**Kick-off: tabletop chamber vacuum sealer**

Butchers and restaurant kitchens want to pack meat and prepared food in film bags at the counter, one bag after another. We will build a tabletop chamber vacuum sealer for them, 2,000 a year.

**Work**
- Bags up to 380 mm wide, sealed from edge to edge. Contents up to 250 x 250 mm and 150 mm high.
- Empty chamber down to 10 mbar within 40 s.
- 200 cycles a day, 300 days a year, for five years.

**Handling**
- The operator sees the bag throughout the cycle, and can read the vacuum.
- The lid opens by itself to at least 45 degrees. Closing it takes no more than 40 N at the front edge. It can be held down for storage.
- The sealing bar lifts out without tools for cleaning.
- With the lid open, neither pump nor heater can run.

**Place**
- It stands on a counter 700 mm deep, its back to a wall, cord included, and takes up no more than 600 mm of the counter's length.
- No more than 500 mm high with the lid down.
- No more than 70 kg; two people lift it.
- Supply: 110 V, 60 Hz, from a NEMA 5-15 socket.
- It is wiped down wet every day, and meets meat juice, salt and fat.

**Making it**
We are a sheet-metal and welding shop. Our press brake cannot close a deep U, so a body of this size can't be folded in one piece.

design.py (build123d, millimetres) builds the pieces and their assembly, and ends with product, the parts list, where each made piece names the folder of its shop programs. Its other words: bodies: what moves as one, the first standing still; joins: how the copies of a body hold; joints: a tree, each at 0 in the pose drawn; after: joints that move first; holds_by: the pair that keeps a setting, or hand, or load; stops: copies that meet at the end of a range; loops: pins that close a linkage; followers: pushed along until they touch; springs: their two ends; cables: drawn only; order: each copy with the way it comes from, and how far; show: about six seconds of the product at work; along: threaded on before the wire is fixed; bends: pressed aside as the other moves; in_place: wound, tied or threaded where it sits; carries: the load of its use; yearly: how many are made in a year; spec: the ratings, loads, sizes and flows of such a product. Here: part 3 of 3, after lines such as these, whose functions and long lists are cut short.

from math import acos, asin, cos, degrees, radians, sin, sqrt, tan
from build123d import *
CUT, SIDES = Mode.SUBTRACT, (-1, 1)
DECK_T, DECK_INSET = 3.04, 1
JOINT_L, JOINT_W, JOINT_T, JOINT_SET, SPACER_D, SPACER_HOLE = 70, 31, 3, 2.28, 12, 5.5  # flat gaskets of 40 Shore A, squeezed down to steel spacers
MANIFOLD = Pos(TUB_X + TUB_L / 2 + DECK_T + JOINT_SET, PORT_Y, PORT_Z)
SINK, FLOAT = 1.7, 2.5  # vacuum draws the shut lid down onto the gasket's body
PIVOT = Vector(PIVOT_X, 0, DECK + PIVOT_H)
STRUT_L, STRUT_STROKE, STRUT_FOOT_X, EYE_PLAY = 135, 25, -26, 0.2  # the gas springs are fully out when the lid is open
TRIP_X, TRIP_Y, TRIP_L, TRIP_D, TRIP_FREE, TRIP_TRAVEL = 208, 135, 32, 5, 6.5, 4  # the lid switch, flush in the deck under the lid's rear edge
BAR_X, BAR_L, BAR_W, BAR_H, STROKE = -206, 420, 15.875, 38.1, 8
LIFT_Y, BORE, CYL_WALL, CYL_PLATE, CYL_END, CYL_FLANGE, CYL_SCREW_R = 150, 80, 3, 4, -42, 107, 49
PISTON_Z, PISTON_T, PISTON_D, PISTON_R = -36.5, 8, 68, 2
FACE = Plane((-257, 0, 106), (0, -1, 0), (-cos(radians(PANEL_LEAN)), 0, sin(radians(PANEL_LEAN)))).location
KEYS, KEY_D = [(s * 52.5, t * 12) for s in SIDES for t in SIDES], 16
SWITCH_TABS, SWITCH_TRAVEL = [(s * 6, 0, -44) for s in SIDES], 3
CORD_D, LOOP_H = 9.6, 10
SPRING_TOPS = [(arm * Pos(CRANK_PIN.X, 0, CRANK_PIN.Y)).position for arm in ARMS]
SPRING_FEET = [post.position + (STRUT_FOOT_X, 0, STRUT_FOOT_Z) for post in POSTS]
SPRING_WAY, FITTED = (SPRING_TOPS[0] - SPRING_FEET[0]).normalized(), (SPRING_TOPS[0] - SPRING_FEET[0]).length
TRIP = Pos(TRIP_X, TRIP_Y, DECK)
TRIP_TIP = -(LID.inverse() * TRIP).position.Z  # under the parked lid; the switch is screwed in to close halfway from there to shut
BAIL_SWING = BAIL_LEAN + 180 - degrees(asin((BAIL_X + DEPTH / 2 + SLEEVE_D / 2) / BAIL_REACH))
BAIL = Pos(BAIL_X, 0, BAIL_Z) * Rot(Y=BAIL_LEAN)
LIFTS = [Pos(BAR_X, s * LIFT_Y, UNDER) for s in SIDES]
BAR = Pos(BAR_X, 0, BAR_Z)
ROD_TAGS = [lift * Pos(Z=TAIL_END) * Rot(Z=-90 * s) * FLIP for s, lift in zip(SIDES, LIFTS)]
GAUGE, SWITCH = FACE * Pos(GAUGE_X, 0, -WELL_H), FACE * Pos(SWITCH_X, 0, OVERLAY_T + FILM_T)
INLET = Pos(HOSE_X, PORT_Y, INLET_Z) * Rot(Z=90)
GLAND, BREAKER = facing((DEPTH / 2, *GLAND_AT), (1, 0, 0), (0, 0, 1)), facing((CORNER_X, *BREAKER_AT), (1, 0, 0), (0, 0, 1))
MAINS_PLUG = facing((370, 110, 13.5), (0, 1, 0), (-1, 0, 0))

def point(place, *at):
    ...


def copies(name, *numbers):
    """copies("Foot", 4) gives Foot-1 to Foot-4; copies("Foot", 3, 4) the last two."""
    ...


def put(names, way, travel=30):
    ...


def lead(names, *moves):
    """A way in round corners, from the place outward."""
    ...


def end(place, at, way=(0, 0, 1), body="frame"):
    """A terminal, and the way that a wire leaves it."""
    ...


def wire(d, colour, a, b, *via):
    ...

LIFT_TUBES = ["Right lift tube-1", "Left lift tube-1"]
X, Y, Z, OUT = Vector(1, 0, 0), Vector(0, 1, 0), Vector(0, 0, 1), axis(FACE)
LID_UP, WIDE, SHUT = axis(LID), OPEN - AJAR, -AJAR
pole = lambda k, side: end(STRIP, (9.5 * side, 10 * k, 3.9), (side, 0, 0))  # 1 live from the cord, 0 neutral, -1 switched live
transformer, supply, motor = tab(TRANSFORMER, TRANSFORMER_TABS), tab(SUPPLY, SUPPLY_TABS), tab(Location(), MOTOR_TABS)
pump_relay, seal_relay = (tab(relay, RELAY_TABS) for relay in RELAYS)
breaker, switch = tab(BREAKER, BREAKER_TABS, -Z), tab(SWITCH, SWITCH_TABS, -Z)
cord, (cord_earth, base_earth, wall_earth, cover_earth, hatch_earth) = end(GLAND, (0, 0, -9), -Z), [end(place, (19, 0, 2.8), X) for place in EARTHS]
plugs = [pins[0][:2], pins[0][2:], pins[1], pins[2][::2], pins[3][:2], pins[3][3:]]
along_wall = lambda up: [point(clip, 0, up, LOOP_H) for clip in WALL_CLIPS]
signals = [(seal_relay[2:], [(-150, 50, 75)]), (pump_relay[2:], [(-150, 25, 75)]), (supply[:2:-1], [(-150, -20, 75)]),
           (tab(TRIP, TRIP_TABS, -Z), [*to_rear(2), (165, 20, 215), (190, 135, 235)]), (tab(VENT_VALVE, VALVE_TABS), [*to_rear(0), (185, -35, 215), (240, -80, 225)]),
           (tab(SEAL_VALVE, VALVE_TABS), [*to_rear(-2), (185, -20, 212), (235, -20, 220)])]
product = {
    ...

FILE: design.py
    "joins": [
        *[["Housing-1", other, "weld"] for other in ("Side panel-1", "Chamber-1", "Corner plate-1", "Corner plate-2", "Corner plate-4")],  # TIG, ground and brushed
        ["Side panel-1", "Chamber-1", "weld"], ["Side panel-1", "Corner plate-3", "weld"],
        *[["Chamber-1", other, "weld"] for other in copies("Floor rib", 4) + copies("Rib end", 8) + copies("Spring socket", 2) + copies("Hinge post", 2)],  # TIG, from below; the posts in a jig that lines up their holes
        *[[plate, rib, "weld"] for plate, rib in zip(copies("Rib end", 8), 2 * copies("Floor rib", 4))],
        *[[*pair, "weld"] for k in (1, 2) for pair in ((f"Spring socket-{k}", f"Corner plate-{k + 1}"), (f"Hinge post-{k}", f"Spring socket-{k}"))],
        *[[f"{nut}-{k}", f"Corner plate-{k}", "weld"] for nut in ("Corner nut", "Foot nut") for k in range(1, 5)],  # TIG tacks
        *[[fastener, sheet, "press"] for sheet, fasteners in {  # self-clinching
            "Housing-1": copies("Clinch nut", 3), "Side panel-1": [*copies("Clinch nut", 4, 12), "Earth stud-3"], "Side cover-1": ["Earth stud-5"],
            "Contact strap-1": ["Strap nut-1"], "Contact strap-2": ["Strap nut-2"],
            "Base-1": copies("Unit stud", 8) + copies("Standoff", 2) + copies("Earth stud", 2), "Rear cover-1": ["Earth stud-4"]}.items() for fastener in fasteners],
        *[[clip, seat, "glue"] for clip, seat in zip(copies("Cable clip", 10), 4 * ["Floor rib-2"] + 4 * ["Floor rib-4"] + 2 * ["Side panel-1"])],
        ["Filler plate-1", "Chamber-1", "rests"], ["Filler plate-2", "Filler plate-1", "rests"],
        *[[piece, "Lid-1", "glue"] for piece in ("Pad holder-1", *copies("Hinge plate", 2))],  # neutral-cure silicone, which lets the acrylic move
        ["Lid gasket-1", "Lid-1", "press"], ["Counter pad-1", "Pad holder-1", "press"], ["Insulating strip-1", "Seal bar-1", "glue"], ["Cover tape-1", "Seal bar-1", "glue"],
        *[join for k in (1, 2) for join in ([f"Bail sleeve-{k}", "Bail-1", "press"], [f"Contact strap-{k}", f"Lift rod-{k}", "rests"], [f"Lamp-{k}", "Control board-1", "solder"],
                                            [f"Hose clip-{k}", "Suction hose-1", "clamp"], [f"Drip hood-{k}", f"Lift rod-{k}", "press"])],
        ["Suction hose-1", "Hose barb-1", "press"], ["Suction hose-1", "Hose elbow-1", "press"],
        *[join for k, tube in enumerate(LIFT_TUBES, 1) for join in ([tube, f"Cylinder cap-{k}", "press"], [f"Tube clip-{k}", tube, "clamp"])],
        *[[tube, fitting, "press"] for tube, fitting in zip(LIFT_TUBES + 2 * ["Gauge tube-1"], ("Tee-1", "Tee-1", "Elbow-1", "Gauge elbow-1"))],  # the fittings' collets grip them
        ["Overlay-1", "Bezel-1", "glue"], ["Membrane-1", "Overlay-1", "glue"], ["Display window-1", "Bezel-1", "glue"], ["Gauge window-1", "Vacuum gauge-1", "press"],
        *[[key, "Control board-1", "solder"] for key in copies("Key switch", 4)],
    ],
    "joints": [
        {"name": "bail", "type": "hinge", "on": "frame", "moves": "bail", "at": BAIL.position, "axis": -Y, "range": [0, BAIL_SWING], "holds_by": ["Bail sleeve-1", "Lid-1"]},
        {"name": "lid", "type": "hinge", "on": "frame", "moves": "pivots", "at": PIVOT, "axis": Y, "range": [SHUT, WIDE], "after": {"bail": BAIL_SWING, "sink": 0}},
        {"name": "sink", "type": "slide", "on": "pivots", "moves": "lid", "at": PIVOT, "axis": -LID_UP, "range": [0, FLOAT], "after": {"bail": BAIL_SWING, "lid": SHUT}},  # the vacuum draws the shut lid down
        {"name": "bar", "type": "slide", "on": "frame", "moves": "bar", "at": BAR.position, "axis": Z, "range": [0, STROKE], "after": {"lid": SHUT, "sink": SINK}},
        *[joint for k, at in enumerate(SPRING_FEET, 1) for joint in (
            {"name": f"spring swing {k}", "type": "hinge", "on": "frame", "moves": f"rod {k}", "at": at, "axis": Y, "range": [-2, 2]},
            {"name": f"spring stroke {k}", "type": "slide", "on": f"rod {k}", "moves": f"tube {k}", "at": at, "axis": SPRING_WAY,
             "range": [STRUT_L - STRUT_STROKE - FITTED, STRUT_L - FITTED]})],
        *[{"name": f"key {k}", "type": "slide", "on": "frame", "moves": f"key {k}", "at": point(FACE, *at), "axis": -OUT, "range": [0, 0.25]} for k, at in enumerate(KEYS, 1)],
        {"name": "lid switch", "type": "slide", "on": "frame", "moves": "switch plunger", "at": TRIP.position, "axis": Z, "range": [TRIP_FREE - TRIP_TRAVEL - TRIP_TIP, TRIP_FREE - TRIP_TIP]},
        {"name": "gauge", "type": "hinge", "on": "frame", "moves": "pointer", "at": GAUGE.position, "axis": OUT, "range": [0, 270], "holds_by": "load"},
        {"name": "power", "type": "slide", "on": "frame", "moves": "button", "at": SWITCH.position, "axis": -OUT, "range": [0, SWITCH_TRAVEL]},
    ],
    "loops": [{"between": [f"tube {k}", "lid"], "at": at, "axis": Y} for k, at in enumerate(SPRING_TOPS, 1)],
    "followers": [{"joint": "lid switch", "between": ["Lid switch plunger-1", "Lid-1"], "toward": 1}],  # it feeds both relays' coils, and the controller starts a cycle as it closes; the program is not part of this design
    "bends": [[f"Diaphragm-{k}", f"{other}-{k}"] for k in (1, 2) for other in ("Piston washer", "Piston clip", "Lift rod")],

    "stops": [{"joint": "bail", "at": 0, "between": ["Bail sleeve-1", "Lid-1"]}, {"joint": "bail", "at": BAIL_SWING, "between": ["Bail sleeve-1", "Housing-1"]},
              {"joint": "lid", "at": SHUT, "between": ["Lid gasket-1", "Chamber-1"]}, {"joint": "lid", "at": WIDE, "between": ["Hinge arm-1", "Hinge post-1"]},
              *[{"joint": "sink", "at": at, "between": ["Hinge arm-1", "Arm pin-1"]} for at in (0, FLOAT)],
              {"joint": "bar", "at": 0, "between": ["Piston clip-1", "Cylinder cap-1"]}, {"joint": "bar", "at": STROKE, "between": ["Cover tape-1", "Counter pad-1"]}],

    "springs": [{"copy": f"Return spring-{k}", "from": ["frame", point(lift, 0, 0, -JOINT_SET - CYL_PLATE)], "to": ["bar", point(lift, 0, 0, PISTON_Z + PISTON_T)]} for k, lift in enumerate(LIFTS, 1)]
    + [{"copy": f"Gas spring rod-{k}", "from": ["frame", foot], "to": ["lid", top]} for k, (foot, top) in enumerate(zip(SPRING_FEET, SPRING_TOPS), 1)],
    "cables": [
        wire(CORD_D, "black", end(MAINS_PLUG, (0, 0, 46)), end(GLAND, (0, 0, -9)), (350, 215, 20), point(GLAND, 0, 0, 35)),
        wire(3, "black", cord, pole(1, 1)), wire(3, "white", cord, pole(0, 1), (180, 220, 50)), wire(3, "green", cord, cord_earth, (190, 222, 55)),
        wire(3, "black", pole(1, -1), breaker[0], (70, 215, 60), (150, 225, 85)), wire(3, "black", breaker[1], switch[0], (150, 232, 60), *along_wall(2), (-195, 200, 90)),
        wire(3, "black", switch[1], pole(-1, 1), (-190, 195, 84), *along_wall(-2)[::-1], (70, 222, 55), (115, 175, 50)),
        wire(3, "black", pole(-1, -1), pump_relay[0], (35, 110, 65)),
        wire(3, "black", pump_relay[1], seal_relay[0], (5, 50, 75)),  # the ribbon needs both relays
        wire(2, "black", pole(-1, -1), supply[0], (-50, 120, 70)), wire(2, "white", pole(0, -1), supply[1], (-55, 125, 75)),
        wire(3, "black", pump_relay[1], motor[0], (45, 10, 165)), wire(3, "white", pole(0, -1), motor[1], (45, 130, 130)),
        wire(3, "black", seal_relay[1], transformer[0], (-45, 105, 105)), wire(3, "white", pole(0, -1), transformer[1], (-30, 170, 100)),
        wire(3, "green", base_earth, motor[2], (110, 165, 100), (65, 90, 170)), wire(2, "green", base_earth, supply[2], (100, 160, 70), (-45, 110, 80)),
        wire(3, "green", base_earth, wall_earth, (170, 175, 70)), wire(3, "green", wall_earth, cover_earth, (215, 160, 60)), wire(3, "green", base_earth, hatch_earth, (120, 215, 65)),
        *[wire(5, "red", source, end(tag, (19, 0, 2.8), X, "bar"), (-185, 70 * s, 150)) for s, source, tag in zip(SIDES, transformer[2:], ROD_TAGS)],
        *[wire(1.5, colour, a, b, *[Vector(p) + Y * shift for p in via]) for plug, (load, via) in zip(plugs, signals) for colour, a, b, shift in zip(("red", "blue"), plug, load, (1, -1))],
    ],
    "order": [
        {"group": "tub", "steps": [put("Chamber-1", Z), put(copies("Floor rib", 4), -Z), put(copies("Rib end", 4), -Y), put(copies("Rib end", 5, 8), Y),
                                   put(copies("Hinge post", 2), Z, 90), put(copies("Spring socket", 2), -Z, 80)]},
        {"group": "right wall", "steps": [put("Housing-1", Z), put(copies("Clinch nut", 3), -X)]},
        {"group": "left wall", "steps": [put("Side panel-1", Z), put(copies("Clinch nut", 4, 6), -X), put(copies("Clinch nut", 7, 12), -Y), put("Earth stud-3", X)]},
        *[{"group": f"corner {k}", "steps": [put(f"Corner plate-{k}", Z), put([f"Corner nut-{k}", f"Foot nut-{k}"], Z)]} for k in range(1, 5)],
        {"group": "shell", "steps": [put("@right wall", Z), put("@left wall", Y), *[put(f"@corner {k}", -Z, 50) for k in range(1, 5)]]},
        {"group": "body", "steps": [put("@shell", Z), put("@tub", Z, 360)]},
        *[step for k in (1, 2) for step in (
            {"group": f"piston {k}", "steps": [put(f"Lift rod-{k}", Z), *[put(f"{name}-{k}", -Z, 60) for name in ("Piston", "Diaphragm", "Piston washer")],
                                               put(f"Piston clip-{k}", -X), put(f"Rod ring-{k}", -Z, 40)]},
            {"group": f"lift {k}", "steps": [put(f"Lift cylinder-{k}", Z), put(f"Return spring-{k}", -Z, 50), put(f"@piston {k}", -Z, 120),
                                             put(f"Cylinder cap-{k}", -Z, 50), put(copies("Cap screw", 4 * k - 3, 4 * k), -Z), put(f"Cable tag-{k}", -Z), put(f"Lock washer-{k}", -Z),
                                             put(f"Terminal nut-{k}", -Z), put(f"Port gasket-{k}", Z, 80), put(copies("Port spacer", 2 * k - 1, 2 * k), Z)]})],
        {"group": "valves", "steps": [put("Manifold-1", Z), put("Seal valve-1", -Z), put("Tee-1", -Z), put("Vent valve-1", -Z), put("Elbow-1", -Y), put("Hose barb-1", Y),
                                      put("Port gasket-3", -X), put(copies("Port spacer", 5, 6), -X)]},
        {"group": "hose", "steps": [put("Suction hose-1", Z), put(copies("Hose clip", 2), -Y)]},
        {"group": "board", "steps": [put("Control board-1", OUT), put(copies("Lamp", 2), OUT),
                                     *[put([f"Key switch-{k}", f"Key switch plunger-{k}"], OUT) for k in range(1, 5)]]},
        {"group": "panel", "steps": [put("Bezel-1", OUT), put("Display window-1", OUT), put("Overlay-1", OUT), put("Membrane-1", OUT), put("@board", -OUT, 40), put(copies("Panel screw", 4), -OUT),
                                     put(["Main switch-1", "Main switch button-1"], OUT, 70), put("Switch nut-1", -OUT, 50),
                                     put(["Vacuum gauge-1", "Gauge pointer-1", "Gauge window-1"], OUT, 70), put("Gauge elbow-1", -OUT)]},
        {"group": "tray", "steps": [put("Base-1", Z), put(copies("Unit stud", 8) + copies("Standoff", 2) + copies("Earth stud", 2), -Z),
                                    put(copies("Earth lug", 2), Z), put(copies("Lock washer", 3, 4), Z), put(copies("Terminal nut", 3, 4), Z),
                                    put(["Seal transformer-1", "Power supply-1", "Terminal strip-1", *copies("Relay", 2)], Z),
                                    put(copies("Unit nut", 8) + copies("Strip screw", 2), Z), put(copies("Supply screw", 2), -Z),
                                    put(copies("Pump mount", 4), Z), put(copies("Base washer", 5, 8), -Z), put(copies("Mount screw", 4), -Z),
                                    put("Vacuum pump-1", Z), put(copies("Base washer", 9, 12), Z), put(copies("Pump screw", 4), Z), put("Hose elbow-1", Z),
                                    put("Exhaust filter-1", Y), put("Oil plug-2", -Y), put(["Sight glass-1", "Sight window-1"], -Y)]},
        {"group": "lid", "steps": [put("Lid-1", Z), put("Pad holder-1", -LID_UP), put("Counter pad-1", Y, BAR_L + 40), put("Lid gasket-1", -LID_UP),
                                   put(copies("Hinge arm", 2), LID_UP, 50), put(copies("Nose screw", 2), LID_UP, 50), put(copies("Hinge plate", 2), -LID_UP),
                                   put(copies("Nose seal", 2) + copies("Arm screw seal", 2), -LID_UP), put(copies("Dome nut", 2) + copies("Arm screw", 2), -LID_UP, 40),
                                   *[step for k, s in enumerate(SIDES, 1) for step in (
                                       put([f"Gas spring tube-{k}", f"Gas spring rod-{k}"], -SPRING_WAY), put(f"Arm pin-{2 * k}", Y * s, 40), put(f"E-clip-{2 * k}", Z))]]},
        {"group": "bail", "steps": [put("Bail-1", Z), {"put": copies("Bail sleeve", 2), "along": "Bail-1"}]},
        *[{"group": f"strap {k}", "steps": [put(f"Contact strap-{k}", Z), put(f"Strap nut-{k}", Y * -s)]} for k, s in enumerate(SIDES, 1)],
        {"group": "bar", "steps": [put("Seal bar-1", Z), put("Insulating strip-1", Z), put("@strap 1", -Z, 45), put("@strap 2", -Z, 45), put(copies("Strap screw", 2), -Z), put("Heating ribbon-1", Z, 40),
                                   *[put(f"Ribbon {name}-{k}", Y * s) for name in ("washer", "screw") for k, s in enumerate(SIDES, 1)], put("Cover tape-1", Z)]},
        {"group": "cover", "steps": [put("Rear cover-1", X), put("Earth stud-4", X), put("Earth lug-4", -X), put("Lock washer-6", -X), put("Terminal nut-6", -X)]},
        {"group": "hatch", "steps": [put("Side cover-1", Y), put("Earth stud-5", Y), put("Earth lug-5", -Y), put("Lock washer-7", -Y), put("Terminal nut-7", -Y)]},
        put("@body", Z), put(copies("Cable clip", 8), -Z), put(copies("Cable clip", 9, 10), -Y),
        *[lead(name, X * -15, Y * -60, X * 50) for name in ("Earth lug-3", "Lock washer-5", "Terminal nut-5")],
        *[lead(f"@lift {k}", Z * -80, Y * -80 * s, Z * -250) for k, s in enumerate(SIDES, 1)], put(copies("Cylinder screw", 4), Z), put(copies("Drip hood", 2), Z, 40),
        lead("@valves", X * 8, Y * 40, X * 100), put(copies("Manifold screw", 2), -X),
        put("@panel", OUT, 90), put(copies("Bezel clamp", 2), -OUT, 60), put(copies("Panel screw", 5, 8), -OUT),
        *[{"put": [tube], "in_place": "threaded"} for tube in (*LIFT_TUBES, "Gauge tube-1")], *[{"put": [f"Tube clip-{k}"], "along": tube} for k, tube in enumerate(LIFT_TUBES, 1)],
        lead("Breaker-1", X * -140, Y * 60), put(["Breaker nut-1", "Cable gland-1"], X), lead("Gland nut-1", X * -11, Y * -100, X * 60), put("Mains plug-1", X),
        put("@tray", -Z, 230), put("Oil plug-1", -Y), lead("@hose", Y * 34, X * 30, Y * -30, X * 60),
        put(copies("Base washer", 4), -Z), put(copies("Base screw", 4), -Z), *[put([f"Foot-{k}", f"Foot stud-{k}"], -Z) for k in range(1, 5)],
        put("@bar", Z, 90), put("Filler plate-1", Z, 130), put("Filler plate-2", Z, 130),
        put("@lid", SPRING_WAY, 160),
        *[step for k, s in enumerate(SIDES, 1) for step in (put(f"Arm pin-{2 * k - 1}", Y * s, 40), lead(f"Socket pin-{k}", Y * -27 * s, X * 30, Y * -45 * s, X * 40),
                                                              put([f"E-clip-{2 * k - 1}", f"E-clip-{4 + k}"], Z, 15))],
        {"group": "trip", "steps": [put(["Lid switch-1", "Lid switch plunger-1"], Z), put("Switch lock nut-1", -Z, 40)]},
        lead("@trip", Z * -14, X * 70),  # its thread is made up with sealant
        put("@hatch", Y), put(copies("Rear washer", 7, 12), Y), put(copies("Rear screw", 7, 12), Y),
        put("@cover", X), put(copies("Rear washer", 6), X), put(copies("Rear screw", 6), X), put("@bail", Z, 70),  # the bail's ends are sprung apart to enter their holes
    ],
    "show": [{"move": {"bail": BAIL_SWING, "power": SWITCH_TRAVEL}, "seconds": 0.8}, {"move": {"lid": WIDE, "sink": 0, "key 1": 0.25}, "seconds": 1},
             {"move": {"lid": SHUT, "sink": 0, "key 1": 0}, "seconds": 1}, {"move": {"gauge": 265, "lid": SHUT, "sink": SINK}, "light": True, "seconds": 1.2},
             {"move": {"bar": STROKE, "lid": SHUT, "sink": SINK}, "light": True, "seconds": 0.6},
             {"move": {"bar": 0, "gauge": 0, "lid": SHUT, "sink": 0}, "seconds": 0.6}, {"move": {"lid": WIDE, "sink": 0}, "seconds": 1}],
    "carries": [{"on": ["Filler plate-2"], "newtons": 100}],
    "spec": {"volts": 110, "watts": 1300, "grams": 58000, "hot": {"Heating ribbon-1": 200},
             "work": [{"drive": "bar", "by": "fluid", "out": "bar", "travel": STROKE, "newtons": 700}],
             "loads": [{"in": "Chamber-1", "bar": -1}, {"in": "Lid-1", "bar": -1}],
             "flows": [{"of": "air", "bar": -1, "in": point(MANIFOLD, -DECK_T, 0, 0), "out": INLET.position, "bore": 12}]},
}
